Drain contractors survey small sewers from the manhole. They need a tethered pipe inspection crawler: a wheeled vehicle that drives along the pipe with a steerable zoom camera and lamps, and whose lens height can be set from the reel. One person carries it and lowers it on a rope into a 600 mm manhole. The operator must see the wall square on, all round, and must see the tether when reversing. Most pipes are 250 to 500 mm. For a 200 mm pipe the crew may refit the wheels on site with hand tools. If the crawler sticks, it is hauled back by its tether.

The reel and tether exist. They give 48 V DC, 8 A, over 100 m of 1.5 mm² cores, with a six-pole M16 plug. The strain member ends in an eye 3.5 mm thick for an 8 mm pin. The reel's stop button cuts the supply.

| Target | Value |
|---|---|
| Volume | 150 a year |
| Cost to build | at most €7,000 |
| Pipe bore | 250 to 500 mm; 200 mm after refitting |
| Lens height | on the pipe's centre from 300 to 500 mm; within 20 mm of it at 250 mm |
| Full change of lens height | at most 25 s |
| View | endless turn about the pipe's axis, 10 s a turn or less; 120° or more to each side of straight ahead |
| Extra lamp on the head | 0.3 kg |
| Speed in the pipe | at least 15 m/min |
| Pull on the tether | at least 45 N at a friction of 0.6 |
| Deposits passed on a flat floor | 30 mm high |
| Length when lowered | at most 550 mm |
| Mass | at most 11 kg |
| Power | at most 150 W |
| Haul on the tether | 1.5 kN |
| Protection | IP68, in sewage |

# The design

## What the pipe leaves free

I start with 115 mm tyres, 210 mm over the wheels. The axles are then 57.5 mm up, and a 48 mm deep body clears a flat floor by 34 mm.

In a 250 mm pipe the tyres touch at their outer edges, 104.5 mm out and at 47 mm radius. The pipe's centre lies √(125² − 104.5²) − 47 = 21.6 mm above the axles, so 79 mm above the tyres' lowest line, and the crown at 204 mm. In a 500 mm pipe the centre is at 233 mm. The lens must therefore sit below 99 mm when low and reach 233 mm when high.

## Raising the lens under a 204 mm crown

| Option | At the limits |
|---|---|
| Vertical slide | 134 mm stroke plus 40 mm of guide, standing on the floor at 38 mm, reaches 212 mm: too tall |
| Single arm | 208 mm long, it tilts the head by 40°, so its turning axis leaves the pipe's axis |
| Parallelogram | folds flat and keeps the head level: chosen |

Links of 208 mm swing from 1° to 54° and carry the lens from 94 to 259 mm. The folded carrier lies in a recess in the nose. On top of the nose it would put the lens at about 110 mm, 31 mm above the centre of a 250 mm pipe.

An M8 × 1.25 screw pulls a slider 85 mm along the lid, and two struts push the rear links up. Its lead angle of 3.2° is below the friction angle, so the lift holds without a brake. The struts load the screw in tension between slider and foot block, so it cannot buckle.

I allow 2.8 kg on the lift, lamp included: 2.8 × 9.81 × 0.208 = 5.7 N m. Folded, the slider's lever is 40 mm, which asks 142 N, or about 0.15 N m at the screw with a friction of 0.2. The motor gives 0.012 × 24 × 1.5 × 0.76 = 0.33 N m. Slider and seal friction take part of the rest, so I rate the lift at 7 N m.

If the lift stalls against a pipe, I estimate up to 750 N in the struts. Each puts 375 N on the cross pin, 15 mm from the link: 375 × 15 / 20.7 = 272 MPa. Annealed 303 would bend, so the 6 mm pins are of hardened 420.

## Four wheels from two motors

Driving one axle would use half the weight, about 27 N of pull. Four driven wheels give 9.2 × 9.81 × 0.6 = 54 N.

The 98 mm motors cannot lie across the body. Two of 26 mm lie side by side in its 53 mm bay and turn the rear axles through 2:1 bevel gears. Under each side cover, seven 35-tooth gears of module 1 span the 210 mm wheelbase. A chain would need a tensioner inside the sealed cover.

At the skid limit a side needs 54 × 0.0575 / 2 = 1.6 N m. Its motor gives 0.040 × 53 × 2 × 0.71 = 3.0 N m.

Each wheel stands on a spacer. For 200 mm pipes one M5 screw releases disc, wheel and spacer. The wheel then goes straight onto the hub with a shorter screw, and the width falls to 166 mm.

## A head that turns without end

The head rolls about the pipe's axis, and the camera pod pans in a fork. Endless roll needs a slip ring. An M3 screw in a slot stops the pan.

The lamp, 60 mm out, asks 0.3 × 9.81 × 0.06 = 0.18 N m. The drives are rated at 0.8 N m in roll and 0.45 N m in pan. Seal friction takes part of the rest and must be measured.

A head that hits a pipe joint would strip its small gearhead, so each final gear sits in a slipping clutch. Roll slips at 1.05 N m within 10 %. That puts at most 1.16 / 3 = 0.39 N m on a gearhead that bears 0.45 briefly. Pan slips at 0.7 N m: 0.77 / 3 = 0.26 against 0.3.

## Holding the tether, keeping water out

The tether's eye hangs on an 8 mm pin between the tail and a jaw below it: 1500 / (2 × 50.3) = 15 MPa in double shear. The electrical plug hangs slack.

Most static joints have 1.5 mm cord in milled grooves; shafts have lip seals or O-rings. Body and head are filled with dry gas through valves, and pressure sensors report a leak. A small rear camera watches the tether.

## Materials and processes at 150 a year

The cost aim settles the housings. A casting tool at, say, €20,000 adds €133 to each piece in the first year, and every bearing and seal face still needs milling. I mill from stock, with cutter radii in the pockets.

| Pieces | Material | Process |
|---|---|---|
| Tub, covers, lid, foot block, carrier, fork, pod | aluminium 6061-T6 | milled |
| Links, struts | stainless 304, 4 mm | laser-cut, holes reamed |
| Axles, spindle, trunnions | stainless 303 | turned |
| Cross pins | stainless 420 | turned, hardened, ground |
| Wheel gears | 42CrMo4 | turned, hobbed, hardened |
| Head gears and pinions | brass; stainless 303 | turned, hobbed |
| Slider, end block, pivot bolts | brass C360 | milled or turned |
| Tyres | NBR | moulded on the rims |
| Camera bracket | aluminium 5052 | laser-cut, bent |

Motors, cameras, bevel gears, bearings, seals and slip ring are bought.

## Leads that survive folding and service

A 4 mm drag-chain cable runs from the foot block to the carrier. A clip on the rear links' guard holds it at mid-length, so it bends in two free arcs and rubs on nothing. Leads between tub and lid have loops that let the lid rise 80 mm while plugged in.

## Building it and getting back in

1. Axles, built with bearings and gears on the bench, go into the tub.
2. The bulkhead is lowered in with three motors and dowelled from the sides. The dowels have pulling threads, so the motors come out again.
3. Idlers, side covers and converter board follow, then the lid with screw, foot block and controller.
4. The carrier is hung on its links, and the finished head plugs in blind: a key clocks it and two cone-point screws draw it tight.
5. Gas fill and leak test come before the wheels.

## Check against the brief

| Target | Verdict |
|---|---|
| 150 a year | met: one moulding tool, for the tyres; the other mechanical pieces are cut from stock |
| €7,000 | not costed; served by milling from stock, laser-cut links and bought gearmotors; milled and bought pieces must be priced before release |
| 250 to 500 mm | met: the tyres need 229 mm |
| 200 mm | to be tested: the cable clip clears the crown by about 13 mm, but the cable's arc must be tried |
| Lens height | met: 94 to 259 mm against 117 to 233 mm; 15 mm above centre at 250 mm |
| Height change, 25 s | met by calculation: 85 mm at 4.6 mm/s, 18 s |
| View | met by calculation: endless, 7.2 s a turn; 135° each way |
| Lamp, 0.3 kg | missed: the drives bear it by calculation, to be tested with seal friction, but the model has no mount for it on the pod. Where the mount can sit, and whether the lamp then passes the fork at 120° of pan, must be worked out before release |
| 15 m/min | met by calculation: 16.7 m/min on the tyre's 47 mm edge |
| 45 N | 54 N calculated; to be tested on wet pipe |
| 30 mm deposits | met by calculation: 34 mm under the body and, as the spacers are 46 mm across up to the rim, 57.5 − 46 / 2 = 34.5 mm beside the tyres; 32 and 32.5 mm with the 2 mm tread worn off. To be tried over a 30 mm bar. A flare 66 mm across at the rim would pass at only 24.5 mm; without one, the corner there will collect dirt |
| 550 mm | met: 483 mm folded; level in a 600 mm manhole it spans √(483² + 210²) = 527 mm. Side lugs and tail have ball studs for a rope bridle, which is not in the model yet; its balance and hold must be worked out, then tested |
| 11 kg | about 9.2 kg, an estimate; to be weighed |
| 150 W | (24 × 5 + 12 × 1.2) / 0.92 = 146 W with the converters at 92 %; at 89 % it would be missed, so to be tested, and the wheel motors' current limits lowered if it falls short |
| 1.5 kN | in shear, pin 15 MPa, six M4 foot screws 28 MPa, two M4 jaw screws 750 / (2 × 8.8) = 43 MPa; to be tested as an assembly |
| IP68 | to be tested, at a depth and for a time that the buyer has yet to state |

These weak spots stay open. At full pan the pod's corner passes the fork by about 0.6 mm, the price of a short head; grit or play could close that, so the stop slot must be shortened towards the 120° asked, where the corner has about 3.5 mm. At full power over 100 m the current is 3.7 A against a 4 A fuse, too close for steady running: a larger fuse must be chosen for the heat inside, or the current lowered. The 24 V converter's coil then runs close to its temperature limit by my estimate, and must be measured; if it is too hot, a larger coil is needed. The wheels have no brake and rely on gear friction and, while the supply is on, on shorted motors. Whether friction alone holds the crawler must be worked out for the steepest pipe, which I must ask of the buyer; if it does not, the drive motors need brakes. Brass bolts in aluminium invite corrosion in sewage: they need an insulating sealant or coating, which is not in the model yet.

design.py (build123d, millimetres) builds the pieces and their assembly, and ends with product, the parts list, where each made piece names the folder of its shop programs. Its other words: bodies: what moves as one, the first standing still; joins: how the copies of a body hold; joints: a tree, each at 0 in the pose drawn; loops: pins that close a linkage; couples: gears, screws, belts and cables; rolls: how it runs on the floor; cables: drawn only; order: each copy with the way it comes from, and how far; show: about six seconds of the product at work; along: threaded on before the wire is fixed; in_place: wound, tied or threaded where it sits; yearly: how many are made in a year; spec: the ratings, loads, sizes and flows of such a product; drives: what moves each axis; tools: tool points with their payload; tolerances: datums, sizes and fits that matter, by piece. Part 1 of 4:

FILE: design.py
"""Tethered pipe inspection crawler: four driven wheels, a folding lift, and a camera head that rolls and pans."""

from math import acos, atan, atan2, cos, degrees, dist, hypot, pi, radians, sin, sqrt, tan

from build123d import *


UP, DOWN, FORE, AFT = (0, 0, 1), (0, 0, -1), (0, -1, 0), (0, 1, 0)
SIDES = (1, -1)  # the crawler's left, then its right
CUT = Mode.SUBTRACT

# ---- Standards
PITCH = {1.6: 0.35, 2: 0.4, 2.5: 0.45, 3: 0.5, 4: 0.7, 5: 0.8, 6: 1, 8: 1.25}
CLEAR = {1.6: 1.8, 2: 2.2, 2.5: 2.7, 3: 3.4, 4: 4.5, 5: 5.5}
CAP_HEAD = {1.6: 3, 2: 3.8, 2.5: 4.5, 3: 5.5}  # ISO 4762
COUNTERBORE = {2: 4.2, 2.5: 4.8, 3: 6}
SUNK_HEAD = 2.24  # ISO 10642, times the thread
FINE, RELIEF_W = 1, 1.5  # pitch of the fine threads, width of a thread's relief
CORD, GROOVE_W, GROOVE_D, GROOVE_OFF = 1.5, 2, 1.15, 1.9  # face seals; the groove's middle lies GROOVE_OFF outside the opening
RING_GROOVE_D, RING_LEAD = 1.2, 30  # radial O-rings, and the angle of the lead-ins that they pass
RUN, PRESS, SNUG, GLUE, LEAD = 0.05, 0.02, 0.01, 0.04, 0.3  # running clearance, interference of pins and of bearings, glue gap, lead-in chamfer
AXLE_BEARING, SCREW_BEARING, NECK_BEARING, PAN_BEARING = (12, 24, 6), (6, 13, 5), (20, 32, 7), (20, 27, 4)  # 6901, 686, 6804, 6704
THRUST_BEARING, NEEDLE_BEARING, BRIDGE_BEARING = (6, 12, 4.5), (8, 12, 8), (10, 22, 6)  # F6-12M, HK0808, 6900
AXLE_SEAL, SCREW_SEAL, NECK_SEAL = (12, 22, 7), (8, 14, 4), (20, 30, 4)
BOARD_T, BOARD_GAP = 1.6, 2.5

# ---- Wheels
TYRE_R, WHEELBASE = 57.5, 210
AXLE_Z = TYRE_R
AXLE_YS = (-WHEELBASE / 2, WHEELBASE / 2)
RIM_X, RIM_D, RIM_W, RIM_BORE, RIM_WEB = 73, 75, 27, 62, 8
TYRE_W, TYRE_SET, CROWN, SIDEWALL_R, SHOULDER_R = 31, 0.5, 12, 47, 23
RIBS, TREAD_W, TREAD_D = 52, 2.2, 2
DISC_D, DISC_T, WHEEL_SCREW = 40, 5, 5
SPACER_X, SPACER_D, SPACER_NOSE = 51, 46, 24
AXLE_IN, AXLE_STEP, AXLE_END, AXLE_SEAT, AXLE_COLLAR, AXLE_CONE = 16, 58.8, 77, 10, 15, 30
HUB_D, HUB_X, DIRT_LIP = 24, 70, 12.6  # the hub takes the spacer or, for pipes from 200 mm, the rim itself
WHEEL_SCREW_L, WHEEL_SCREW_GRIP = 35, 10  # without the spacer the screw is 16 long
WHEEL_KEY, BEVEL_KEY = (3, 8, 65.5), (3, 8, 23.9)  # DIN 6885: width, length, x of the middle
WHEEL_PIN, WHEEL_PIN_SET, WHEEL_PIN_HOLE, WHEEL_PINS = (3, 16), 6, 3.2, [(0, s * 8.5) for s in SIDES]  # they drive spacer and rim, and lock the hub disc
CLIP_X, CLIP_D, CLIP_T = 18.7, 8, 1  # DIN 6799

# ---- Body
TUB_X, NOSE_Y, TAIL_Y, TUB_Z0, TUB_Z1 = 42, -128, 160, 34, 82
NOSE_CHAMFER, RECESS_X, RECESS_Y, RECESS_Z, RECESS_R = 3, 25, -80, 66, 5.5
BAY_X, BAY_Y0, BAY_Y1, BAY_Z, BAY_R, SHELF_Y, SHELF_Z = 26.5, -67.5, 150, 38, 6.5, -27, 44
COVER_T, COVER_CHAMFER, BOSS_D, BOSS_X = 8, 1.5, 32, 58
COVER_X = TUB_X + COVER_T
TRAIN_M, TRAIN_Z, TRAIN_W = 1, 35, 6  # seven equal gears a side
TRAIN_YS = [AXLE_YS[0] + k * TRAIN_M * TRAIN_Z for k in range(7)]
TRAIN_X, POCKET_X, POCKET_R, POCKET_VALLEY = 35.5, 35, 19, 7.4
INNER_BEARING_X, OUTER_BEARING_X, AXLE_SEAL_X = 28.5, 43.8, 50
AXLE_HOUSING = AXLE_BEARING[1] + SNUG  # a sliding fit for the 6901s' outer rings, which lie between the shoulders of tub and cover
AXLE_FIT = (0, 0.012)  # under and over size, about k6: the 6901s' inner rings are tight on the axle
GEAR_KEY = (4, 8, (TRAIN_X + OUTER_BEARING_X) / 2)  # DIN 6885
IDLER_PIN, IDLER_PIN_X, IDLER_BUSH, IDLER_LAND = (8, 16), 29, 10, 0.4
COVER_SCREW_RISE, COVER_SCREW_END, COVER_SCREW_SINK = 19.5, 18.5, 3.2
COVER_SCREWS = [(y, AXLE_Z + s * COVER_SCREW_RISE) for s in SIDES
                for y in (TRAIN_YS[0] - COVER_SCREW_END, *(y + TRAIN_M * TRAIN_Z / 2 for y in TRAIN_YS[:-1]), TRAIN_YS[-1] + COVER_SCREW_END, TAIL_Y - 7)]
BODY_VALVE, DRAIN_PLUG, VENT = (-8, 66), (9, 53), (-10, 68)
LUG_Y, LUG_Z, LUG_R, LUG_T = -45, 90, 9, 5
LUG_FOOT_Y, LUG_FOOT_Z = -37, 62  # the foot clears a wheel that has no spacer
LUG_SCREWS = [(LUG_FOOT_Y - 1.5 + s * 4.5, LUG_FOOT_Z + 6) for s in SIDES]
SOCKET_Z, SOCKET_THREAD = 54, 16
REAR_CAMERA, REAR_CAMERA_AT, REAR_CAMERA_SET, REAR_LEAD_HOLE = (5.5, 10), (-18, 68), 8, 3  # it looks aft under the tail, whatever the lift does

LID_X, LID_Y0, LID_Z1, LID_CHAMFER, LID_R, LID_SCREW_SINK = 38.5, -79, 91, 2, 3, 3.3
LID_SCREW_X, LID_SCREW_Y, LID_SCREW_STEP = 32.5, -73, 44
LID_SCREWS = [(0, LID_SCREW_Y)] + [(s * LID_SCREW_X, LID_SCREW_Y + k * LID_SCREW_STEP) for s in SIDES for k in range(6)]
LID_DOWELS, LID_DOWEL = [(LID_SCREW_X, -51), (-LID_SCREW_X, 125)], (3, 8)  # they set the mesh of the lift's gears
LID_DOWEL_DEPTH, LID_SLOT_L, LID_SLOT_R = 4.5, 4, 1.25  # the front dowel stands in a slot that points at the rear one
TRACK_X, TRACK_Y0, TRACK_Z, TRACK_GROOVE_X, TRACK_GROOVE_D = 15, -56, 87, 5, 1
WINDOW_X, WINDOW_Y0, WINDOW_Y1 = 12.5, 66.5, 146

# ---- Motors in the body
BULKHEAD_Y0, BULKHEAD_Y1, BULKHEAD_Z, HUMP_X, HUMP_Z = 75, 81, 73.5, 12, 83.5
BULKHEAD_SCREWS = [((BULKHEAD_Y0 + BULKHEAD_Y1) / 2, AXLE_Z + s * 12.5) for s in SIDES]
BULKHEAD_DOWEL, BULKHEAD_DOWEL_AT = (4, 12), ((BULKHEAD_Y0 + BULKHEAD_Y1) / 2, AXLE_Z)  # they set the mesh of the bevel gears
PULL_THREAD = (3, 6)  # a screw in it draws the dowel, so that the motors come out
DRIVE_X, NEEDLE_BOSS_D, NEEDLE_BOSS_Y = 13.3, 18, 87
SUPPLY_NOTCH, LEAD_CLIP, LEAD_CLIP_X = (12, 4, 3.2), (10, 5, 1.2), -21  # width, height and corner; width, height and wall
DRIVE_MOTOR = dict(d=26, length=98, pilot=12, shaft=6, out=17, thread=2.5, circle=19, angles=(45, 135, 225, 315))
LIFT_MOTOR = dict(d=22, length=60, pilot=10, shaft=4, out=13, thread=2.5, circle=17, angles=(0, 180))
ROLL_MOTOR = dict(d=16, length=40, pilot=6, shaft=3, out=12, thread=2, circle=11, angles=(0, 180))
PAN_MOTOR = dict(d=13, length=47, pilot=6, shaft=3, out=7.6, thread=1.6, circle=9.5, angles=(0, 180))
MOTOR_SCREW_SINK = 2.6
BEVEL_M, BEVEL_PINION, BEVEL_WHEEL, BEVEL_FACE = 1, 16, 32, 5
SHAFT_FLAT, SHAFT_STEP = 0.5, 4.3  # a motor shaft's flat, and its start from the motor's face
BEVEL_PINION_BACK = AXLE_YS[1] - BULKHEAD_Y0 - SHAFT_STEP  # from the apex: the pinion butts on the flat's step
BRAKE_RESISTOR, BRAKE_RESISTOR_AT = (10, 15, 4.5), (-DRIVE_X, -10)

# ---- Lift
LINK_L, LIFT_ANGLE, FOLDED_ANGLE, LINK_T = 208, 54, 1, 4
FRONT_FOOT, REAR_FOOT = (83, 106), (116, 119)
FRONT_LINK_X, REAR_LINK_X, STRUT_X = 32.5, 25, 10
LINK_END_R, PIVOT_D, PIVOT_HEAD, PIVOT_FLATS, PIVOT_HEAD_T, SLEEVE_D, END_PLAY = 7, 8, 14, 13, 2.8, 12, 0.2
PIVOT_THREAD, PIVOT_DEPTHS, PIVOT_PILOTS = 6, (6.7, 9.5), (5.5, 2)  # how deep the front and the rear bolts reach, and their shanks are let in
PIVOT_RELIEF = PIVOT_THREAD + 0.1  # takes the thread's run-out
FRONT_LINK_EDGES, FRONT_LINK_KNEES = (-2, 11), (22, 175)
REAR_LINK_EDGES, REAR_LINK_KNEES = (-1.5, 20.5), (20, 138)
STRUT_PIVOT, TIE, CROSS_PIN_D = (66, 11), (133.5, 15), 6  # along and across the rear link
CROSS_PIN_SCREW = (4, 8)
GUARD_U0, GUARD_U1, GUARD_V0, GUARD_V1, GUARD_SKIN, GUARD_RAIL, GUARD_NOTCH = -4, 128, 14.5, 20, 1.5, 6, 60  # the blue cable rises through the notch
GUARD_SCREWS = [(u, 17.2) for u in (0, 6, 118, 124)]
BLUE_D, BLUE_CLIP_U, BLUE_CLIP_V, BLUE_CLIP, BLUE_CLIP_SCREW = 4, 99, 30, (7, 9, 11, 1.6), (7, 3, 6)  # the clip's ring, length, tab and thickness; its screw's place and size
GUARD_PAD_V = BLUE_CLIP_V - BLUE_CLIP[0] / 2
SCREW_Z, SCREW_D, SCREW_JOURNAL = 96, 8, 5
SLIDER_X, SLIDER_Y0, SLIDER_Y1, SLIDER_Z1, SLIDER_PIN_Y, SLIDER_PIN = 9.8, 33, 60, 105, 53, (4, 8)
SLIDER_MAGNET, SLIDER_MAGNET_Y, SLIDER_RELIEF = (6, 3), 44, (8.5, 3)
STRUT_KNEE, STRUT_FRONT, STRUT_FOOT_R, STRUT_HEAD_R, STRUT_FOOT_BUSH, STRUT_HEAD_BUSH = (47, 119), 39, 7.5, 6, 6, 8
END_BLOCK_Y0, END_BLOCK_Y1, END_BLOCK_X, END_BLOCK_T, END_POST_X, END_POST_Z, END_SCREW_X = -68, -60, 13, 3, 5.5, 102, 9.5
LIFT_M, LIFT_PINION, LIFT_GEAR, LIFT_PINION_W, LIFT_GEAR_W, LIFT_GEAR_Y = 0.8, 20, 30, 6, 5, 69
LIFT_HUB_D, LIFT_HUB_L, LIFT_NOSE_D = 16, 7, 8
LIFT_MOTOR_Z = SCREW_Z - LIFT_M * (LIFT_PINION + LIFT_GEAR) / 2
LIFT_SET_SCREW_Y, SCREW_BEARING_Y = LIFT_GEAR_Y + LIFT_GEAR_W + LIFT_HUB_L / 2, 83
SCREW_LAND, SCREW_NUT, SCREW_END_Y, SCREW_END_GAP = 7.95, (10, 7), 104.5, 0.5  # the seal's land; the nut's flats and height
FOOT_X, FOOT_Y0, FOOT_Y1, FOOT_Z1, FOOT_R = 24.5, 62, 126, 117, 4.5
FOOT_NOSE_X, FOOT_NOSE_Y, FOOT_NOSE_Z, FOOT_NOSE_CHAMFER, EAR_X = 17, 75, 113, 3, 10
TAIL_END, TAIL_Z, TAIL_R = 210, 101, 12
GEAR_ROOM, CABLE_ROOM, NUT_ROOM = (13.5, 67, 82, 110), (18, 91.5, 104.5, 110), (8, 98, 113, 110)  # half width, from y, to y, up to z
THRUST_Y = CABLE_ROOM[1]  # the struts push the screw forward, and its nut bears here
FOOT_SCREWS = [(s * 18.3, y) for s in SIDES for y in (80, 110, 140)]
FOOT_SEAL = (22.4, 64.2, 153, 5)  # half width, from y, to y, corner
GLAND_Y, GLAND_THREAD, GLAND_PLATE, GLAND_RING = 95, 8, (34, 27, 4), 18
GLAND_H, GLAND_MOUTH, FOOT_GLAND_Y, TOP_GLAND_Z = 5, 7, 99, 23  # low, with a flared mouth, so that the cable bends widely
GLAND_SCREWS = [(a * 13.5, GLAND_Y + b * 10) for a in SIDES for b in SIDES]
PLUNGER_Y, PLUNGER_BODY, PLUNGER_PIN, PLUNGER_FLANGE, PLUNGER_CIRCLE = 187, 12, 8, (30, 4), 23
JAW_X, JAW_Y0, JAW_HEEL_Y, JAW_R, JAW_GAP, JAW_T = 16, 163, 176, 10, 4, 4  # the eye of the tether's strain member lies between tail and jaw, and its plug hangs slack
JAW_SCREWS = [(s * 8, 169.5) for s in SIDES]
BALL_STUDS = [(s * 17, 201) for s in SIDES]


def on_link(foot, u, v=0):
    """The y and z of a point u along and v behind a raised link."""
    a = radians(LIFT_ANGLE)
    return foot[0] - u * cos(a) + v * sin(a), foot[1] + u * sin(a) + v * cos(a)


FRONT_TOP, REAR_TOP = on_link(FRONT_FOOT, LINK_L), on_link(REAR_FOOT, LINK_L)
STRUT_TOP, STRUT_FOOT = on_link(REAR_FOOT, *STRUT_PIVOT), (SLIDER_PIN_Y, SCREW_Z)

# ---- Carrier; the head's heights count from the roll axis
HEAD_Z = 259
CARRIER_X, CARRIER_TOP, CARRIER_Y0, CARRIER_Y1, OVERHANG_Y, OVERHANG_Z = 24.5, 33.5, -53, 4, 16, 9
CARRIER_PIVOTS = [(y, z - HEAD_Z) for y, z in (FRONT_TOP, REAR_TOP)]
HEAD_M, HEAD_PINION, HEAD_GEAR, HEAD_IDLER, HEAD_GEAR_W = 0.5, 20, 60, 22, 3.2
ROLL_MOTOR_Z = HEAD_M * (HEAD_PINION + HEAD_GEAR) / 2
ROLL_ROOM_R, RING_ROOM_R, MOTOR_ROOM_R, CARRIER_WALL, GLAND_WALL = 16.5, 14.5, 9.5, 3, 5
WIRE_WAYS, WIRE_WAY_D = [(s * 7.5, 14.5) for s in SIDES], 6  # beside the roll motor
HATCH_T, HATCH_OPENING, HATCH_Z = 3, (24, 14.5), -4.8  # it carries the carrier's plugs
HATCH_Y, HATCH_SCREWS = CARRIER_Y1 - HATCH_T, [(s * x, z) for x, z in ((19.3, 3), (11, -17.5)) for s in SIDES]
NECK_Y, NECK_BOSS_Y, NECK_BOSS_D, NECK_BEARING_Y = -59, -69, 37, -64
NECK_SCREWS, NECK_LOW_SCREWS = [(s * 15.3, 26.7) for s in SIDES], [(s * 16.5, -13.7) for s in SIDES]
NECK_DOWELS, SMALL_DOWEL = [(s * 21.3, 6) for s in SIDES], (2, 6)
BRIDGE_Y, BRIDGE_T, BRIDGE_TOP, BRIDGE_SINK = -42.5, 8.5, 28, 4.5  # it holds the spindle's rear bearing
SLIP_RING_D, SLIP_RING_L, SLIP_FLANGE, SLIP_ROTOR, SLIP_CIRCLE, SLIP_ANGLES = 12.4, 19, (22, 2), (5, 8), 17.5, (30, 150, 270)
SPIGOT_D, SPIGOT_L, SPIGOT_RING, SPINDLE_COLLAR, SPINDLE_BORES, SPINDLE_GAS_WAY = 19, 8, 13, 22, (8, 7), 2
HEAD_LOCK, HEAD_LOCK_SET, DIMPLE_D, DIMPLE_DRAW = (4, 10), 3.3, 5, 0.15  # cone points draw the fork onto the ring in the spigot's end
SPINDLE_KEY, KEY_SLOT = (2, 6, -3.2), (2.1, 7, 11.5)  # DIN 6885, and its slot's width, depth and reach; it clocks the head before the plug's pins meet
HEAD_PLUG, HEAD_SOCKET_L, HEAD_PLUG_L, HEAD_PLUG_NOSE = (10.6, 8), 7, 3, 3.5  # the seats in spindle and fork, their depths, and how far the plug enters
ROLL_FACE_Y, ROLL_JOURNAL, ROLL_GEAR_L, ROLL_WEB, CLUTCH_NUT, CLUTCH_PITCH = -52, 12, 8.5, 3, (14, 2.5), 0.75
ROLL_LINING, PAN_LINING, LINING_T = (22, 12.2), (22.2, 18.2), 0.5  # one on each side of a clutch's gear
ROLL_WASHER, PAN_WASHER = (25, 10.8, 1), (22.2, 16.8, 0.8)  # outside, the shaft's flats that drive it, thickness
ROLL_SPRING, PAN_SPRING = (25, 12.2, 0.7, 1.3), (20, 10.2, 0.5, 0.8)  # DIN 2093 C: outside, bore, thickness, fitted height (1.6 and 1.15 free)
IN_LINE_PLUG = (9, 10, 3.2)
CAP_Y, CAP_D, CAP_T, CAP_THREAD, CAP_THREAD_L, CAP_RING = -37, 37, 7, 20, 5.3, 24
HOUSING, HOOD, HOOD_WALL, HOUSING_RING = (42, 31, 7.5), (17, 26, 9), 2, 22
HOUSING_SCREWS = [(a * 17.5, b * 12) for a in SIDES for b in SIDES]
DRYER, DRYER_PORT_Y = (10, 12), 4  # it keeps the lens window from misting

# ---- Fork and pod
PAN_Y, PAN_RANGE = -146, 135
FORK_X, FORK_GAP, FORK_R, FORK_REAR, FORK_ROOT, FORK_FILLET = 33.5, 26, 27.5, -71, -95.3, 4.2
FORK_NOSE_R, FORK_BLEND_Y, FORK_BLEND_R = 25, -100, 60
CHEEK_T, CHEEK_CAP_D, CHEEK_CAP_T, CHEEK_STUB, CHEEK_RING, CHEEK_SCREW_SINK = 6, 37, 3.5, 8, 12, 3.8
STUB_RING, STUB_RING_ROOM = (3.5, 1), (6, 0.65)  # seals the cap's screw hole
PAN_STEP = HEAD_M * (HEAD_GEAR + HEAD_IDLER) / 2
SMALL_IDLER_Y, BIG_IDLER_Y, PAN_MOTOR_Z = PAN_Y + PAN_STEP, PAN_Y + 2 * PAN_STEP, -9
PAN_MOTOR_Y = BIG_IDLER_Y + sqrt(ROLL_MOTOR_Z**2 - PAN_MOTOR_Z**2)
CHEEK_ROOF, CHEEK_ROOM_R, CHEEK_BAY_R, STUB_SEAT, PAN_MOTOR_X, PAN_FACE_X, PAN_IDLER_W = 37.4, 16.3, 7, 0.7, 29.5, 33.9, 3.5
CHEEK_SCREWS = [(-75, 0)] + [(y, s * z) for y, z in ((-161.5, 15.5), (-125.5, 15.5), (-97.5, 23.5), (-75, 23.5)) for s in SIDES]
PAN_BEARING_X, TRUNNION_X, TRUNNION_SEAT, TRUNNION_CIRCLE, TRUNNION_BORE, TRUNNION_RINGS = 29.3, 22, 31.5, 11.8, 5.5, (23.6, 27.4)
TRUNNION_ANGLES, PAN_SEAL_BORE, PAN_PIN, STOP_SCREW, STOP_SINK, STOP_SLOT_D = (0, 120, 240), 20.1, (3, 8), (3, 8), 1.8, 2.4
PAN_SEAL_MOUTH, TRUNNION_MOUTH, PAN_RELIEF, FORK_WIRE_WAY, CROSS_WAY_Z, CHEEK_PLUG_Z = 21.2, 20.9, 23.5, 7.5, 7.5, 9.5
PAN_JOURNAL, PAN_WEB, PAN_GEAR_W, CLUTCH_ROOM = (18, 2.6), 1, 2.8, (21, 1.2)
CLUTCH_CAP, CLUTCH_CAP_SEAT = (14, 0.8, 10, 1.5), 1  # its rim and its boss, each across and high; the seat is deeper than the boss reaches
HEAD_VALVE_Y, VALVE_SPOT, HEAD_LOCK_Y, HEAD_JOINT_Y = -83, (20, 0.5), FORK_REAR - HEAD_LOCK_SET, FORK_REAR - SPIGOT_L
POD_X, POD_Z, POD_R, POD_FRONT, POD_SEAM, POD_BACK_R = 25.5, 32.5, 11, -185, -115, 47.5
POD_ROOM, POD_ROOM_Y = (17, 28.5, 7), -172  # half width, half height, corner
POD_SCREWS, POD_DOWELS, POD_SCREW_GRIP = [(a * 22.2, b * 16) for a in SIDES for b in SIDES], [(s * 22.4, 0) for s in SIDES], 5
PAD_T, PAD_GAP_X, PAD_GAP_Z = 1.5, 4, 13
POD_FACE = POD_FRONT + PAD_T
LENS_RING_D, LENS_RING_T, LENS_MOUTH, LENS_BORE, LENS_THREAD = 45, 3.4, 39, 32, 36
WINDOW_D, WINDOW_T, WINDOW_SEAT, WINDOW_RING, APERTURE = 34.6, 3, -175, 30, 27.6
LAMP_RIM, LAMP_INNER_R, LAMP_X0, LAMP_Z0, LAMP_T = 2.6, 24.3, 6.5, 15, 2
LAMP_R, LAMP_ANGLE, LAMP_BOARD, LED_STEP = 28, 56, (14.8, 5.8), 9
LAMP_ANGLES = (LAMP_ANGLE, 180 - LAMP_ANGLE, 180 + LAMP_ANGLE, -LAMP_ANGLE)
LAMP_WIRE_X, LAMP_WIRE_Y, LAMP_WIRE_WAY = 1.05, 0.8, 3.3  # the wires on the lamp board, and their hole
MASK_T, LAMP_GAP, LAMP_BOARD_T = 1.5, 1.2, 0.8  # the gap under the mask takes the solder joints
MASK_Y = POD_FRONT + LAMP_T + MASK_T
LAMP_BOARD_Y = MASK_Y + LAMP_GAP + LAMP_BOARD_T
CAMERA_X, CAMERA_Z, CAMERA_Y0, CAMERA_Y1, BARREL_D, BARREL_L = 13.5, 16, -168, -118, 26, 6
CAMERA_FEET, BRACKET_SCREWS = [(a * 7, y) for a in SIDES for y in (-146, -126)], [(s * 6, -23.8) for s in SIDES]
BRACKET_T, BRACKET_X, BRACKET_Y0, BRACKET_Z0 = 2, 11, -151, -27.5

# ---- Boards: size, y of the middle, screw holes about that middle
CONVERTER, CONVERTER_Y, CONVERTER_HOLES = (50, 38), -47, [(a * 20.5, b * 14.5) for a in SIDES for b in SIDES]
CONTROLLER, CONTROLLER_Y, CONTROLLER_HOLES = (49, 114), -5, [(a * 20.5, b * 46) for a in SIDES for b in SIDES]
HEAD_BOARD, HEAD_BOARD_Y, HEAD_BOARD_HOLES = (32, 50), -142, [(10, 3), (-10, -17)]
CONVERTER_Z, CONTROLLER_Z, HEAD_BOARD_Z = SHELF_Z + BOARD_GAP, TUB_Z1 - BOARD_GAP, CAMERA_Z + BOARD_GAP
HEAT_PAD, HEAT_PAD_YS = (44, 14, 3), (CONVERTER_Y + 3, CONTROLLER_Y - 18)  # under the converters and the wheels' bridges
# JST sockets: series, poles, x and y on the board, turn. GH opens sideways, toward -y before the turn; XH and PH open upward
SERIES = {"GH": (1.25, 4.5, 6, 4.3), "XH": (2.5, 4.9, 5.8, 9.8), "PH": (2, 3.9, 4.5, 8)}  # pitch, width beyond the poles, depth and height with the plug
SOCKETS = {"Supply plug-1": ("XH", 4, 0, 12, 180), "Power plug-1": ("PH", 8, 0, -15.8, 0),
           "Power plug-2": ("PH", 8, 0, -53, 0), "Motor plug-1": ("PH", 6, DRIVE_X, -33, 0), "Motor plug-2": ("PH", 6, -DRIVE_X, -33, 0), "Brake plug-1": ("PH", 2, -1.5, -27.5, 0),
           "Loom plug-1": ("GH", 14, -11.5, 53.6, 180), "Lift plug-1": ("GH", 6, 5.8, 53.6, 180), "Signal plug-1": ("GH", 4, 17, 53.6, 180), "Camera plug-1": ("GH", 5, 18.4, 19, 0),
           "Pigtail plug-1": ("GH", 12, -4.9, 21.6, 180), "Signal plug-2": ("GH", 4, 9.9, 21.6, 180), "Lamp plug-1": ("GH", 8, 0, 14.8, 0)}


# ---- Features
def side(s):
    return (s, 0, 0)


def polar(r, angle, centre=(0, 0)):
    return centre[0] + r * cos(radians(angle)), centre[1] + r * sin(radians(angle))


def at(point, way, toward=None):
    """A place whose z points along way, and its x along toward."""
    return Plane(point, x_dir=toward or (AFT if way[0] else (1, 0, 0)), z_dir=way).location


def on_x(x, spots):
    return [(x, y, z) for y, z in spots]


def on_y(y, spots):
    return [(x, y, z) for x, z in spots]


def on_z(z, spots):
    return [(x, y, z) for x, y in spots]


def rounded(a0, a1, b0, b1, r=0):
    with BuildSketch() as sketch:
        with Locations(((a0 + a1) / 2, (b0 + b1) / 2)):
            RectangleRounded(abs(a1 - a0), abs(b1 - b0), r) if r else Rectangle(abs(a1 - a0), abs(b1 - b0))
    return sketch.sketch


def discs(d, *centres):
    with BuildSketch() as sketch:
        with Locations(*centres or [(0, 0)]):
            Circle(d / 2)
    return sketch.sketch


def outline(*corners):
    """A closed outline; a corner's third number is the radius of the arc that reaches it, positive clockwise."""
    with BuildSketch() as sketch:
        with BuildLine():
            for a, b in zip(corners, corners[1:] + corners[:1]):
                RadiusArc(a[:2], b[:2], b[2]) if len(b) > 2 else Line(a[:2], b[:2])
        make_face()
    return sketch.sketch


def belt(*circles):
    """The outline round circles (a, b, radius) taken anticlockwise; a negative radius is a hollow corner, 0 a sharp one."""
    lines = []
    for (a0, b0, r0), (a1, b1, r1) in zip(circles, circles[1:] + circles[:1]):
        angle = degrees(atan2(b1 - b0, a1 - a0) - acos((r0 - r1) / hypot(a1 - a0, b1 - b0)))
        lines.append((polar(r0, angle, (a0, b0)), polar(r1, angle, (a1, b1)), angle))
    with BuildSketch() as sketch:
        with BuildLine():
            for (a, b, r), before, line in zip(circles, lines[-1:] + lines, lines):
                turn = (line[2] - before[2]) % 360 - 360 * (r < 0)
                if r:
                    ThreePointArc(before[1], polar(r, before[2] + turn / 2, (a, b)), line[0])
                Line(line[0], line[1])
        make_face()
    return sketch.sketch


def scalloped(circles, valleys, grow):
    """The outline round circles (centre, radius) taken anticlockwise, with a hollow arc from each to the next."""
    hollows = []
    for (c0, r0), (c1, r1), v in zip(circles, circles[1:] + circles[:1], valleys):
        span = dist(c0, c1)
        out = degrees(atan2(c1[1] - c0[1], c1[0] - c0[0]) - acos(((r0 + v) ** 2 + span**2 - (r1 + v) ** 2) / (2 * span * (r0 + v))))
        centre = polar(r0 + v, out, c0)
        hollows.append((out, degrees(atan2(centre[1] - c1[1], centre[0] - c1[0])), c1, r1, v))
    with BuildSketch() as sketch:
        with BuildLine():
            for (c, r), before, (out, into, c1, r1, v) in zip(circles, hollows[-1:] + hollows, hollows):
                ThreePointArc(polar(r + grow, before[1], c), polar(r + grow, before[1] + (out - before[1]) % 360 / 2, c), polar(r + grow, out, c))
                RadiusArc(polar(r + grow, out, c), polar(r1 + grow, into, c1), v - grow)
        make_face()
    return sketch.sketch


def groove(opening):
    """The seal groove round an opening, which is a function of how far its outline is grown."""
    outer, inner = opening(GROOVE_OFF + GROOVE_W / 2), opening(GROOVE_OFF - GROOVE_W / 2)
    return Face(outer.wire(), [inner.wire()])


def ring_groove(bore, centre=(0, 0)):
    return groove(lambda grow: discs(bore + CORD + 2 * (grow - GROOVE_OFF), centre))


def across(sketch, x0, x1, mode=Mode.ADD):
    extrude(Plane.YZ.offset(min(x0, x1)) * sketch, abs(x1 - x0), dir=side(1), mode=mode)


def along(sketch, y0, y1, mode=Mode.ADD):
    extrude(Plane.XZ.offset(-min(y0, y1)) * sketch, abs(y1 - y0), dir=AFT, mode=mode)


def upright(sketch, z0, z1, mode=Mode.ADD):
    extrude(Plane.XY.offset(min(z0, z1)) * sketch, abs(z1 - z0), dir=UP, mode=mode)


def turned(*corners, mode=Mode.ADD):
    """A profile of (radius, z), revolved about z."""
    revolve(Plane.XZ * outline(*corners), Axis.Z, mode=mode)


def holes(mouths, way, d, depth):
    """Holes into a face that looks along way."""
    with Locations(*[at(mouth, way) for mouth in mouths]):
        Cylinder(d / 2, depth, align=(Align.CENTER, Align.CENTER, Align.MAX), mode=CUT)


def tapped(mouths, way, m, grip, pitch=None):
    """Blind threads for screws that reach grip deep."""
    pitch = pitch or PITCH[m]
    holes(mouths, way, m, round(grip + 1.6 * pitch, 1))
    holes(mouths, way, m - pitch, round(grip + 3.3 * pitch, 1))


def reamed(mouths, way, d, depth):
    holes(mouths, way, d, depth)
    holes(mouths, way, round(d - 0.2, 1), depth + 0.6)


def seat(mouths, way, d, depth):
    """A bore with a lead-in."""
    holes(mouths, way, d, depth)
    cones(mouths, way, d + 2 * LEAD, d)


def taper(wide, narrow, angle):
    """How long a cone between two diameters is, at an angle to its axis."""
    return (wide - narrow) / 2 / tan(radians(angle))


def cones(mouths, way, wide, narrow, angle=45):
    with Locations(*[at(mouth, way) for mouth in mouths]):
        Cone(narrow / 2, wide / 2, taper(wide, narrow, angle), align=(Align.CENTER, Align.CENTER, Align.MAX), mode=CUT)


def counterbored(mouths, way, m, sink, depth):
    holes(mouths, way, CLEAR[m], depth)
    holes(mouths, way, COUNTERBORE[m], sink)


def countersunk(mouths, way, m, depth):
    holes(mouths, way, CLEAR[m], depth)
    cones(mouths, way, SUNK_HEAD * m, CLEAR[m])


def slot(length, width, centre=(0, 0), angle=0):
    with BuildSketch() as sketch:
        with Locations(centre):
            SlotOverall(length, width, rotation=angle)
    return sketch.sketch


def hexagon(flats):
    with BuildSketch() as sketch:
        RegularPolygon(flats / 2, 6, major_radius=False)
    return sketch.sketch


def keyway_depth(width):
    return 0.6 * width


def keyway_to(bore, width):
    """How far a hub's keyway reaches from the axis."""
    return bore / 2 + 0.4 * width + 0.2


def shaft_keyway(d, width, length, z):
    across(slot(length, width, (0, z), 90), d / 2 - keyway_depth(width), d / 2 + 1, CUT)


def hub_keyway(bore, width, z0, z1):
    upright(rounded(0, keyway_to(bore, width), -width / 2, width / 2), z0, z1, CUT)


def backlash(module):
    return 0.08 * module


def flank(module, teeth):
    """Radii and half angles of an involute tooth of 20 degrees: root, start of the flank, middle, tip."""
    pitch, pressure = module * teeth / 2, radians(20)
    base, root, tip = pitch * cos(pressure), pitch - 1.25 * module, pitch + module
    involute = lambda r: tan(acos(min(base / r, 1))) - acos(min(base / r, 1))
    half = lambda r: degrees((pi * module / 2 - backlash(module)) / (2 * pitch) + involute(pitch) - involute(r))
    start = max(base, root + 0.25 * module)
    return [(root, half(start) + degrees(0.2 * module / root))] + [(r, half(r)) for r in (start, (start + tip) / 2 - 0.1 * module, tip)]


def tooth_edges(module, teeth, angle):
    points = [polar(r, angle - half) for r, half in flank(module, teeth)] + [polar(r, angle + half) for r, half in flank(module, teeth)[::-1]]
    return [Edge.make_line(*points[:2]), Edge.make_three_point_arc(*points[1:4]),
            Edge.make_three_point_arc(points[3], polar(module * (teeth / 2 + 1), angle), points[4]),
            Edge.make_three_point_arc(*points[4:7]), Edge.make_line(*points[6:])]


def gear(module, teeth):
    """A spur gear's outline, with a tooth on +x."""
    (root, half), step, edges = flank(module, teeth)[0], 360 / teeth, []
    for k in range(teeth):
        edges += tooth_edges(module, teeth, k * step)
        edges.append(Edge.make_three_point_arc(*(polar(root, k * step + a) for a in (half, step / 2, step - half))))
    return Face(Wire(edges))


def meshed(centre, teeth, phase, other, other_teeth):
    """The angle at which a gear at other meshes with the one at centre."""
    way = degrees(atan2(other[1] - centre[1], other[0] - centre[0]))
    return (way + 180 - (180 - teeth * (way - phase)) / other_teeth) % (360 / other_teeth)


def motor_holes(motor, centre=(0, 0)):
    return [polar(motor["circle"] / 2, angle, centre) for angle in motor["angles"]]


# ---- Body
def bay(grow=0):
    return rounded(-BAY_X - grow, BAY_X + grow, BAY_Y0 - grow, BAY_Y1 + grow, BAY_R + grow)


def gear_pocket(grow=0):
    circles = [((y, AXLE_Z), POCKET_R) for y in TRAIN_YS + TRAIN_YS[-2:0:-1]]
    return scalloped(circles, [POCKET_VALLEY] * len(circles), grow)


def foot_opening(grow=0):
    x, y0, y1, r = FOOT_SEAL
    grow -= GROOVE_OFF
    return rounded(-x - grow, x + grow, y0 - grow, y1 + grow, r + grow)


def body_side():
    return outline((NOSE_Y, TUB_Z0), (TAIL_Y, TUB_Z0), (TAIL_Y, TUB_Z1), (NOSE_Y + NOSE_CHAMFER, TUB_Z1), (NOSE_Y, TUB_Z1 - NOSE_CHAMFER))


AXLES, IDLERS = [(y, AXLE_Z) for y in AXLE_YS], [(y, AXLE_Z) for y in TRAIN_YS[1:-1]]
CONVERTER_SCREWS = [(x, CONVERTER_Y + y) for x, y in CONVERTER_HOLES]
CONTROLLER_SCREWS = [(x, CONTROLLER_Y + y) for x, y in CONTROLLER_HOLES]
HEAD_BOARD_SCREWS = [(x, HEAD_BOARD_Y + y) for x, y in HEAD_BOARD_HOLES]
END_SCREWS = [(s * END_SCREW_X, (END_BLOCK_Y0 + END_BLOCK_Y1) / 2) for s in SIDES]
DRIVE_SCREWS = [spot for s in SIDES for spot in motor_holes(DRIVE_MOTOR, (s * DRIVE_X, AXLE_Z))]
LIFT_SCREWS = motor_holes(LIFT_MOTOR, (0, LIFT_MOTOR_Z))
DRIVES = [(s * DRIVE_X, AXLE_Z) for s in SIDES]
PLUNGER_SCREWS = [polar(PLUNGER_CIRCLE / 2, angle, (0, PLUNGER_Y)) for angle in range(45, 360, 90)]


def make_tub():
    with BuildPart() as tub:
        across(body_side(), -TUB_X, TUB_X)
        upright(rounded(-RECESS_X, RECESS_X, NOSE_Y - 2 * RECESS_R, RECESS_Y, RECESS_R), RECESS_Z, TUB_Z1, CUT)  # takes the folded carrier
        upright(bay(), SHELF_Z, TUB_Z1, CUT)
        upright(rounded(-BAY_X, BAY_X, SHELF_Y, BAY_Y1, BAY_R), BAY_Z, SHELF_Z, CUT)
        upright(groove(bay), TUB_Z1 - GROOVE_D, TUB_Z1, CUT)
        tapped(on_z(TUB_Z1, LID_SCREWS), UP, 3, 6.3)
        reamed(on_z(TUB_Z1, LID_DOWELS), UP, LID_DOWEL[0] - PRESS, LID_DOWEL[1] / 2)
        tapped(on_z(SHELF_Z, CONVERTER_SCREWS), UP, 2.5, 4)
        for s in SIDES:
            across(gear_pocket(), s * POCKET_X, s * TUB_X, CUT)
            across(groove(gear_pocket), s * (TUB_X - GROOVE_D), s * TUB_X, CUT)
            tapped(on_x(s * TUB_X, COVER_SCREWS), side(s), 3, 5.2)
            seat(on_x(s * POCKET_X, AXLES), side(s), AXLE_HOUSING, POCKET_X - INNER_BEARING_X)
            holes(on_x(s * INNER_BEARING_X, AXLES[:1]), side(s), 21, 1.5)
            holes(on_x(s * INNER_BEARING_X, AXLES[:1]), side(s), 12, INNER_BEARING_X - AXLE_IN + 1)
            holes(on_x(s * INNER_BEARING_X, AXLES[1:]), side(s), 21, INNER_BEARING_X - BAY_X)
            reamed(on_x(s * POCKET_X, IDLERS), side(s), IDLER_PIN[0] - PRESS, POCKET_X - IDLER_PIN_X)
            counterbored(on_x(s * POCKET_X, BULKHEAD_SCREWS), side(s), 3, LID_SCREW_SINK, POCKET_X - BAY_X)
            holes(on_x(s * POCKET_X, [BULKHEAD_DOWEL_AT]), side(s), BULKHEAD_DOWEL[0] + SNUG, POCKET_X - BAY_X)
            holes(on_x(s * POCKET_X, [VENT]), side(s), 3.4, POCKET_X - BAY_X)  # one gas fill for bay and gear pockets
        holes([(0, TAIL_Y, SOCKET_Z)], AFT, SOCKET_THREAD, TAIL_Y - BAY_Y1)
        holes(on_y(TAIL_Y, [REAR_CAMERA_AT]), AFT, REAR_CAMERA[0] + 0.1, REAR_CAMERA_SET)
        cones(on_y(TAIL_Y - REAR_CAMERA_SET, [REAR_CAMERA_AT]), AFT, REAR_CAMERA[0] + 0.1, REAR_LEAD_HOLE, 59)
        holes(on_y(TAIL_Y, [REAR_CAMERA_AT]), AFT, REAR_LEAD_HOLE, TAIL_Y - BAY_Y1)
    return tub.part


def gear_cover(s):
    with BuildPart() as cover:
        across(body_side(), s * TUB_X, s * COVER_X)
        along(outline((s * (COVER_X - COVER_CHAMFER), TUB_Z1), (s * COVER_X, TUB_Z1), (s * COVER_X, TUB_Z1 - COVER_CHAMFER)), NOSE_Y, TAIL_Y, CUT)
        across(discs(BOSS_D, *AXLES), s * COVER_X, s * BOSS_X)
        seat(on_x(s * TUB_X, AXLES), side(-s), AXLE_HOUSING, OUTER_BEARING_X + AXLE_BEARING[2] + 0.1 - TUB_X)
        holes(on_x(s * TUB_X, AXLES), side(-s), AXLE_SEAL[1], AXLE_SEAL_X + AXLE_SEAL[2] - TUB_X)
        holes(on_x(s * TUB_X, AXLES), side(-s), DIRT_LIP, BOSS_X - TUB_X)
        reamed(on_x(s * TUB_X, IDLERS), side(-s), IDLER_PIN[0] + RUN, 3.5)  # the idler pins locate the cover
        counterbored(on_x(s * COVER_X, COVER_SCREWS), side(s), 3, COVER_SCREW_SINK, COVER_T)
        tapped(on_x(s * COVER_X, LUG_SCREWS), side(s), 3, 5)
        if s > 0:
            holes(on_x(COVER_X, [BODY_VALVE, DRAIN_PLUG]), side(s), 5, COVER_T)
    return cover.part


def make_left_cover():
    return gear_cover(1)


def make_right_cover():
    return gear_cover(-1)


def make_lid():
    front, rear = LID_DOWELS
    with BuildSketch() as dowel_slot:
        with Locations(front):
            RectangleRounded(LID_SLOT_L, LID_DOWEL[0] + PRESS, LID_SLOT_R, rotation=degrees(atan2(rear[1] - front[1], rear[0] - front[0])))
    with BuildPart() as lid:
        upright(rounded(-LID_X, LID_X, LID_Y0, TAIL_Y, LID_R), TUB_Z1, LID_Z1)
        chamfer(lid.edges().group_by(Axis.Z)[-1], LID_CHAMFER)
        upright(rounded(-TRACK_X, TRACK_X, TRACK_Y0, FOOT_Y1, FOOT_R), TRACK_Z, LID_Z1, CUT)
        upright(rounded(-FOOT_X - 0.1, FOOT_X + 0.1, FOOT_Y0 - 0.1, TAIL_END, FOOT_R), TRACK_Z, LID_Z1, CUT)
        upright(rounded(-TRACK_GROOVE_X, TRACK_GROOVE_X, TRACK_Y0 + 2, FOOT_Y0 - 4, FOOT_R), TRACK_Z - TRACK_GROOVE_D, TRACK_Z, CUT)  # takes the grit
        upright(rounded(-WINDOW_X, WINDOW_X, WINDOW_Y0, WINDOW_Y1, FOOT_R), TUB_Z1, TRACK_Z, CUT)
        upright(rounded(0, CABLE_ROOM[0] + 1, CABLE_ROOM[1] - 4, CABLE_ROOM[2] - 2, FOOT_R), TUB_Z1, TRACK_Z, CUT)  # the head cable passes the lift motor
        upright(groove(foot_opening), TRACK_Z - GROOVE_D, TRACK_Z, CUT)
        counterbored(on_z(LID_Z1, LID_SCREWS), UP, 3, LID_SCREW_SINK, LID_Z1 - TUB_Z1)
        countersunk(on_z(TUB_Z1, FOOT_SCREWS), DOWN, 4, TRACK_Z - TUB_Z1)
        tapped(on_z(LID_Z1, END_SCREWS), UP, 2.5, 5)
        tapped(on_z(TUB_Z1, CONTROLLER_SCREWS), DOWN, 2.5, 4)
        reamed(on_z(TUB_Z1, [rear]), DOWN, LID_DOWEL[0] + PRESS, LID_DOWEL_DEPTH)
        upright(dowel_slot.sketch, TUB_Z1, TUB_Z1 + LID_DOWEL_DEPTH, CUT)
    return lid.part

def make_bulkhead():
    x, floor, thick, deep = BAY_X - RUN, BAY_Z + RUN, BULKHEAD_Y1 - BULKHEAD_Y0, NEEDLE_BOSS_Y - BULKHEAD_Y0
    notch_w, notch_h, notch_r = SUPPLY_NOTCH
    with BuildPart() as bulkhead:
        along(belt((x, floor, 0), (x, BULKHEAD_Z, 0), (HUMP_X + 3.5, BULKHEAD_Z + 3.5, -3.5), (HUMP_X - 4, HUMP_Z - 4, 4),
                   (4 - HUMP_X, HUMP_Z - 4, 4), (-HUMP_X - 3.5, BULKHEAD_Z + 3.5, -3.5), (-x, BULKHEAD_Z, 0), (-x, floor, 0)), BULKHEAD_Y0, BULKHEAD_Y1)
        along(discs(NEEDLE_BOSS_D, *DRIVES), BULKHEAD_Y1, NEEDLE_BOSS_Y)
        seat(on_y(NEEDLE_BOSS_Y, DRIVES), AFT, DRIVE_MOTOR["pilot"], deep)  # one bore for the motor's pilot and the pinion's needle bearing
        holes([(0, BULKHEAD_Y1, LIFT_MOTOR_Z)], AFT, LIFT_MOTOR["pilot"], thick)
        along(rounded(-notch_w / 2, notch_w / 2, floor - notch_h, floor + notch_h, notch_r), BULKHEAD_Y0, BULKHEAD_Y1, CUT)  # it is set down over the supply's cores
        counterbored(on_y(NEEDLE_BOSS_Y, DRIVE_SCREWS), AFT, 2.5, deep - thick + MOTOR_SCREW_SINK, deep)
        counterbored(on_y(BULKHEAD_Y0, LIFT_SCREWS), FORE, 2.5, MOTOR_SCREW_SINK, thick)
        for s in SIDES:
            tapped(on_x(s * x, BULKHEAD_SCREWS), side(s), 3, 6.8)
            reamed(on_x(s * x, [BULKHEAD_DOWEL_AT]), side(s), BULKHEAD_DOWEL[0] + SNUG, x - POCKET_X + BULKHEAD_DOWEL[1])
    return bulkhead.part


def make_rope_lug():
    """One a side, for a bridle in which the crawler hangs level."""
    foot_y, foot_z = LUG_FOOT_Y - LUG_Y, LUG_FOOT_Z - LUG_Z + 2
    with BuildPart() as lug:
        upright(belt((0, 0, LUG_R), (foot_y + 2 - LUG_R, foot_z, 2), (foot_y + LUG_R - 2, foot_z, 2)), 0, LUG_T)
        holes([(0, 0, LUG_T)], UP, 5, LUG_T)
        holes([(y - LUG_Y, z - LUG_Z, LUG_T) for y, z in LUG_SCREWS], UP, CLEAR[3], LUG_T)
    return lug.part


# ---- Wheel drive
def make_axle():  # z counts from the crawler's middle
    r, seat_r, collar = AXLE_BEARING[0] / 2, (AXLE_SEAT - 0.03) / 2, INNER_BEARING_X + AXLE_BEARING[2]
    with BuildPart() as axle:
        turned((0, AXLE_IN), (seat_r - LEAD, AXLE_IN), (seat_r, AXLE_IN + LEAD), (seat_r, INNER_BEARING_X - 0.5), (r - LEAD, INNER_BEARING_X - 0.5),
               (r, INNER_BEARING_X - 0.5 + LEAD), (r, collar), (AXLE_COLLAR / 2, collar), (AXLE_COLLAR / 2, TRAIN_X), (r, TRAIN_X), (r, AXLE_STEP),
               (seat_r, AXLE_STEP + taper(2 * r, 2 * seat_r, AXLE_CONE)), (seat_r, AXLE_END - 0.5), (seat_r - 0.5, AXLE_END), (0, AXLE_END))
        turned((CLIP_D / 2, CLIP_X - RUN), (r, CLIP_X - RUN), (r, CLIP_X + CLIP_T), (CLIP_D / 2, CLIP_X + CLIP_T), mode=CUT)
        tapped([(0, 0, AXLE_END)], UP, WHEEL_SCREW, WHEEL_SCREW_GRIP)
        shaft_keyway(AXLE_SEAT, *WHEEL_KEY)
        shaft_keyway(AXLE_BEARING[0], *GEAR_KEY)
        shaft_keyway(AXLE_SEAT, *BEVEL_KEY)
    return axle.part


def make_axle_gear():
    length = OUTER_BEARING_X - TRAIN_X
    with BuildPart() as wheel:
        upright(gear(TRAIN_M, TRAIN_Z), 0, TRAIN_W)
        upright(discs(AXLE_COLLAR), TRAIN_W, length)
        seat([(0, 0, 0)], DOWN, AXLE_BEARING[0], length)
        hub_keyway(AXLE_BEARING[0], GEAR_KEY[0], 0, length)
    return wheel.part


def make_idler():
    with BuildPart() as wheel:
        upright(gear(TRAIN_M, TRAIN_Z), 0, TRAIN_W)
        upright(discs(AXLE_COLLAR), -IDLER_LAND, TRAIN_W + IDLER_LAND)
        seat([(0, 0, TRAIN_W + IDLER_LAND)], UP, IDLER_BUSH, TRAIN_W + 2 * IDLER_LAND)
    return wheel.part


def make_wheel_hub():  # it is drawn onto the axle's cone
    r, bore, mouth, length = HUB_D / 2, AXLE_SEAT / 2, AXLE_BEARING[0] / 2, HUB_X - AXLE_STEP
    with BuildPart() as hub:
        turned((mouth, 0), (r - LEAD, 0), (r, LEAD), (r, length - LEAD), (r - LEAD, length), (bore, length), (bore, taper(2 * mouth, 2 * bore, AXLE_CONE)))
        hub_keyway(AXLE_SEAT, WHEEL_KEY[0], 0, length)
        reamed(on_z(length, WHEEL_PINS), UP, WHEEL_PIN[0] - PRESS, WHEEL_PIN_SET)
    return hub.part


def make_wheel_spacer():  # slim up to the rim, so that it passes deposits; its pilot lies wholly inside the rim
    r, face, step = SPACER_D / 2, RIM_X - SPACER_X, HUB_X - SPACER_X
    pilot, end = (RIM_BORE - RUN) / 2, RIM_X + RIM_W - RIM_WEB - SPACER_X
    with BuildPart() as spacer:
        turned((BOSS_D / 2 + 1, 0), (r - 0.5, 0), (r, 0.5), (r, face), (pilot, face),
               (pilot, face + 2.5), (pilot - 0.5, face + 3), (SPACER_NOSE / 2, face + 3), (SPACER_NOSE / 2, end - 0.5), (SPACER_NOSE / 2 - 0.5, end),
               (AXLE_SEAT / 2, end), (AXLE_SEAT / 2, step + LEAD), (AXLE_SEAT / 2 + LEAD, step), (BOSS_D / 2 + 1, step))
        holes(on_z(step, WHEEL_PINS), DOWN, WHEEL_PIN_HOLE, WHEEL_PIN[1] - WHEEL_PIN_SET + 0.5)
        holes(on_z(end, WHEEL_PINS), UP, WHEEL_PIN[0] - PRESS, WHEEL_PIN_SET + 0.6)
    return spacer.part


def rim_profile():
    r, bore = RIM_D / 2, RIM_BORE / 2
    return ((bore + LEAD, 0), (r, 0), (r, RIM_W - 1), (r - 1, RIM_W), (AXLE_SEAT / 2, RIM_W), (AXLE_SEAT / 2, RIM_W - RIM_WEB + LEAD),
            (AXLE_SEAT / 2 + LEAD, RIM_W - RIM_WEB), (bore, RIM_W - RIM_WEB), (bore, LEAD))


def make_rim():
    with BuildPart() as rim:
        turned(*rim_profile())
        holes(on_z(RIM_W, WHEEL_PINS), UP, WHEEL_PIN_HOLE, RIM_WEB)
    return rim.part


def make_tyre():
    """Moulded on the rim, whose origin it shares."""
    r, z0, z1, crown = RIM_D / 2, TYRE_SET, TYRE_SET + TYRE_W, TYRE_SET + CROWN
    with BuildPart() as tyre:
        turned((r, z0), (TYRE_R - 1.5, z0), (TYRE_R - 0.3, z0 + 1.5), (TYRE_R, crown), (SIDEWALL_R, z1, -SHOULDER_R), (DISC_D / 2 + 0.4, z1),
               (DISC_D / 2 + 0.2, RIM_W), (r - 1, RIM_W), (r, RIM_W - 1))
        tread = outline((TYRE_R - TREAD_D - 0.3, z0 - 1), (TYRE_R + 1, z0 - 1), (TYRE_R + 1, z1 + 1), (SIDEWALL_R + 0.5, z1 + 1),
                        (SIDEWALL_R + 0.5, z1 - TREAD_D), (TYRE_R - TREAD_D, crown, SHOULDER_R - TREAD_D))
        cutter = extrude(Plane.XZ * tread, TREAD_W / 2, both=True, mode=Mode.PRIVATE)
        with PolarLocations(0, RIBS, start_angle=180 / RIBS):
            add(cutter, mode=CUT)
    return tyre.part


def make_hub_disc():
    with BuildPart() as disc:
        turned((0, 0), (DISC_D / 2, 0), (DISC_D / 2, DISC_T - 0.5), (DISC_D / 2 - 0.5, DISC_T), (0, DISC_T))
        countersunk([(0, 0, DISC_T)], UP, WHEEL_SCREW, DISC_T)
        holes(on_z(0, WHEEL_PINS), DOWN, WHEEL_PIN_HOLE, DISC_T / 2)
    return disc.part


# ---- Lift
def pivot_holes(s, x, front, rear):
    """A front bolt's shank is let into its sleeve, a rear bolt's into the block."""
    tapped([(s * x, *front)], side(s), PIVOT_THREAD, PIVOT_DEPTHS[0])
    tapped([(s * x, *rear)], side(s), PIVOT_THREAD, PIVOT_DEPTHS[1])
    holes([(s * x, *rear)], side(s), PIVOT_RELIEF, PIVOT_PILOTS[1] + RELIEF_W)
    holes([(s * x, *rear)], side(s), PIVOT_D, PIVOT_PILOTS[1])


def make_foot_block():
    ear_y, ear_z = REAR_FOOT
    with BuildPart() as foot:
        upright(belt((FOOT_X - FOOT_R, FOOT_Y0 + FOOT_R, FOOT_R), (FOOT_X - TAIL_R, TAIL_END - TAIL_R, TAIL_R), (TAIL_R - FOOT_X, TAIL_END - TAIL_R, TAIL_R),
                     (FOOT_R - FOOT_X, FOOT_Y0 + FOOT_R, FOOT_R)), TRACK_Z, TAIL_Z)
        upright(rounded(-FOOT_X, FOOT_X, FOOT_NOSE_Y, FOOT_Y1), TAIL_Z, FOOT_Z1)
        across(outline((FOOT_Y0, TAIL_Z), (FOOT_NOSE_Y, TAIL_Z), (FOOT_NOSE_Y, FOOT_NOSE_Z), (FOOT_Y0 + FOOT_NOSE_CHAMFER, FOOT_NOSE_Z),
                       (FOOT_Y0, FOOT_NOSE_Z - FOOT_NOSE_CHAMFER)), -FOOT_X, FOOT_X)
        for s in SIDES:
            upright(rounded(s * FOOT_NOSE_X, s * 2 * FOOT_X, FOOT_Y0 - 2 * FOOT_R, FOOT_NOSE_Y, FOOT_R), LID_Z1, FOOT_Z1, CUT)
            across(belt((ear_y, ear_z, LINK_END_R), (ear_y - LINK_END_R, FOOT_Z1, 0), (ear_y + LINK_END_R, FOOT_Z1, 0)), s * EAR_X, s * FOOT_X)
            pivot_holes(s, FOOT_X, FRONT_FOOT, REAR_FOOT)
        upright(rounded(-WINDOW_X, WINDOW_X, GEAR_ROOM[1], WINDOW_Y1, FOOT_R), TRACK_Z, TRACK_Z + 1, CUT)  # clears the lift motor
        for x, y0, y1, z in (GEAR_ROOM, CABLE_ROOM, NUT_ROOM):
            upright(rounded(-x, x, y0, y1, 3.2), TRACK_Z, z, CUT)
        seat([(0, FOOT_Y0, SCREW_Z)], FORE, SCREW_SEAL[1], SCREW_SEAL[2] + LEAD)
        holes([(0, FOOT_Y0, SCREW_Z)], FORE, SCREW_BEARING[1] - SNUG, SCREW_BEARING_Y + SCREW_BEARING[2] - FOOT_Y0)
        holes([(0, FOOT_Y0, SCREW_Z)], FORE, 10, SCREW_BEARING_Y + SCREW_BEARING[2] + 1 - FOOT_Y0)
        holes([(0, FOOT_Y0, SCREW_Z)], FORE, SCREW_BEARING[0] + 0.5, THRUST_Y - FOOT_Y0)
        holes([(0, GLAND_Y + 2, FOOT_Z1)], UP, 10, FOOT_Z1 - CABLE_ROOM[3])
        upright(ring_groove(GLAND_RING, (0, GLAND_Y)), FOOT_Z1 - GROOVE_D, FOOT_Z1, CUT)
        tapped(on_z(FOOT_Z1, GLAND_SCREWS), UP, 2.5, 4)
        tapped(on_z(TRACK_Z, FOOT_SCREWS), DOWN, 4, 7)
        seat([(0, PLUNGER_Y, TAIL_Z)], UP, PLUNGER_BODY, TAIL_Z - TRACK_Z)
        tapped(on_z(TAIL_Z, PLUNGER_SCREWS), UP, 2.5, 4)
        tapped(on_z(TRACK_Z, JAW_SCREWS), DOWN, 4, 8)
        tapped(on_z(TAIL_Z, BALL_STUDS), UP, 5, 5)
    return foot.part


JAW_Z = TRACK_Z - JAW_GAP - JAW_T


def make_tow_jaw():  # it holds the tip of the tow pin
    with BuildPart() as jaw:
        upright(belt((JAW_X - 3, JAW_Y0 + 3, 3), (JAW_X - 3, JAW_HEEL_Y, 3), (0, PLUNGER_Y, JAW_R), (3 - JAW_X, JAW_HEEL_Y, 3), (3 - JAW_X, JAW_Y0 + 3, 3)), JAW_Z, TRACK_Z)
        upright(rounded(-JAW_X, JAW_X, JAW_HEEL_Y, TAIL_END), JAW_Z + JAW_T, TRACK_Z, CUT)
        seat([(0, PLUNGER_Y, JAW_Z + JAW_T)], UP, PLUNGER_PIN + 0.1, JAW_T)
        countersunk(on_z(JAW_Z, JAW_SCREWS), DOWN, 4, TRACK_Z - JAW_Z)
    return jaw.part


def make_gland_plate():
    w, l, t = GLAND_PLATE
    with BuildPart() as plate:
        upright(rounded(-w / 2, w / 2, -l / 2, l / 2, 3), 0, t)
        holes([(0, FOOT_GLAND_Y - GLAND_Y, t)], UP, GLAND_THREAD, t)
        holes([(x, y - GLAND_Y, t) for x, y in GLAND_SCREWS], UP, CLEAR[2.5], t)
    return plate.part


SCREW_L, SCREW_STEP, SCREW_NUT_Y = SCREW_END_Y - END_BLOCK_Y0, LIFT_GEAR_Y - END_BLOCK_Y0, THRUST_Y + THRUST_BEARING[2]
SCREW_SHOULDER, SCREW_THREAD_END = END_BLOCK_Y1 - END_BLOCK_Y0 + SCREW_END_GAP, FOOT_Y0 - 1 - END_BLOCK_Y0
SCREW_TAIL_THREAD = SCREW_NUT_Y - RELIEF_W - END_BLOCK_Y0


def make_lead_screw():
    r, land, nose, tail = SCREW_D / 2, SCREW_LAND / 2, (SCREW_JOURNAL - RUN) / 2, SCREW_BEARING[0] / 2
    with BuildPart() as screw:
        turned((0, 0), (nose - LEAD, 0), (nose, LEAD), (nose, SCREW_SHOULDER), (r - LEAD, SCREW_SHOULDER), (r, SCREW_SHOULDER + LEAD), (r, SCREW_THREAD_END),
               (land, SCREW_THREAD_END), (land, SCREW_STEP - LEAD), (land - LEAD, SCREW_STEP), (tail, SCREW_STEP), (tail, SCREW_L - 0.6), (tail - 0.6, SCREW_L), (0, SCREW_L))
        middle = LIFT_SET_SCREW_Y - END_BLOCK_Y0
        across(rounded(-r, r, middle - 2.5, middle + 2.5), tail - SHAFT_FLAT, r, CUT)
    return screw.part


def make_screw_gear():  # it lies between the screw's shoulder and the ball bearing
    bore, length = SCREW_BEARING[0], SCREW_BEARING_Y - LIFT_GEAR_Y
    with BuildPart() as wheel:
        upright(gear(LIFT_M, LIFT_GEAR), 0, LIFT_GEAR_W)
        upright(discs(LIFT_HUB_D), LIFT_GEAR_W, LIFT_GEAR_W + LIFT_HUB_L)
        upright(discs(LIFT_NOSE_D), LIFT_GEAR_W + LIFT_HUB_L, length)
        seat([(0, 0, 0)], DOWN, bore, length)
        holes([(LIFT_HUB_D / 2, 0, LIFT_SET_SCREW_Y - LIFT_GEAR_Y)], side(1), 3, LIFT_HUB_D / 2)
    return wheel.part


def plain_gear(module, teeth, width, bore):
    with BuildPart() as wheel:
        upright(gear(module, teeth), 0, width)
        seat([(0, 0, 0)], DOWN, bore, width)
    return wheel.part


def flatted_bore(shaft):
    """The hole for a motor's shaft, with its flat on +x."""
    with BuildSketch() as sketch:
        Circle((shaft + GLUE) / 2)
        add(rounded((shaft + GLUE) / 2 - SHAFT_FLAT, shaft, -shaft, shaft), mode=CUT)
    return sketch.sketch


def motor_pinion(module, teeth, width, motor):
    with BuildPart() as wheel:
        upright(gear(module, teeth), 0, width)
        upright(flatted_bore(motor["shaft"]), 0, width, CUT)
    return wheel.part
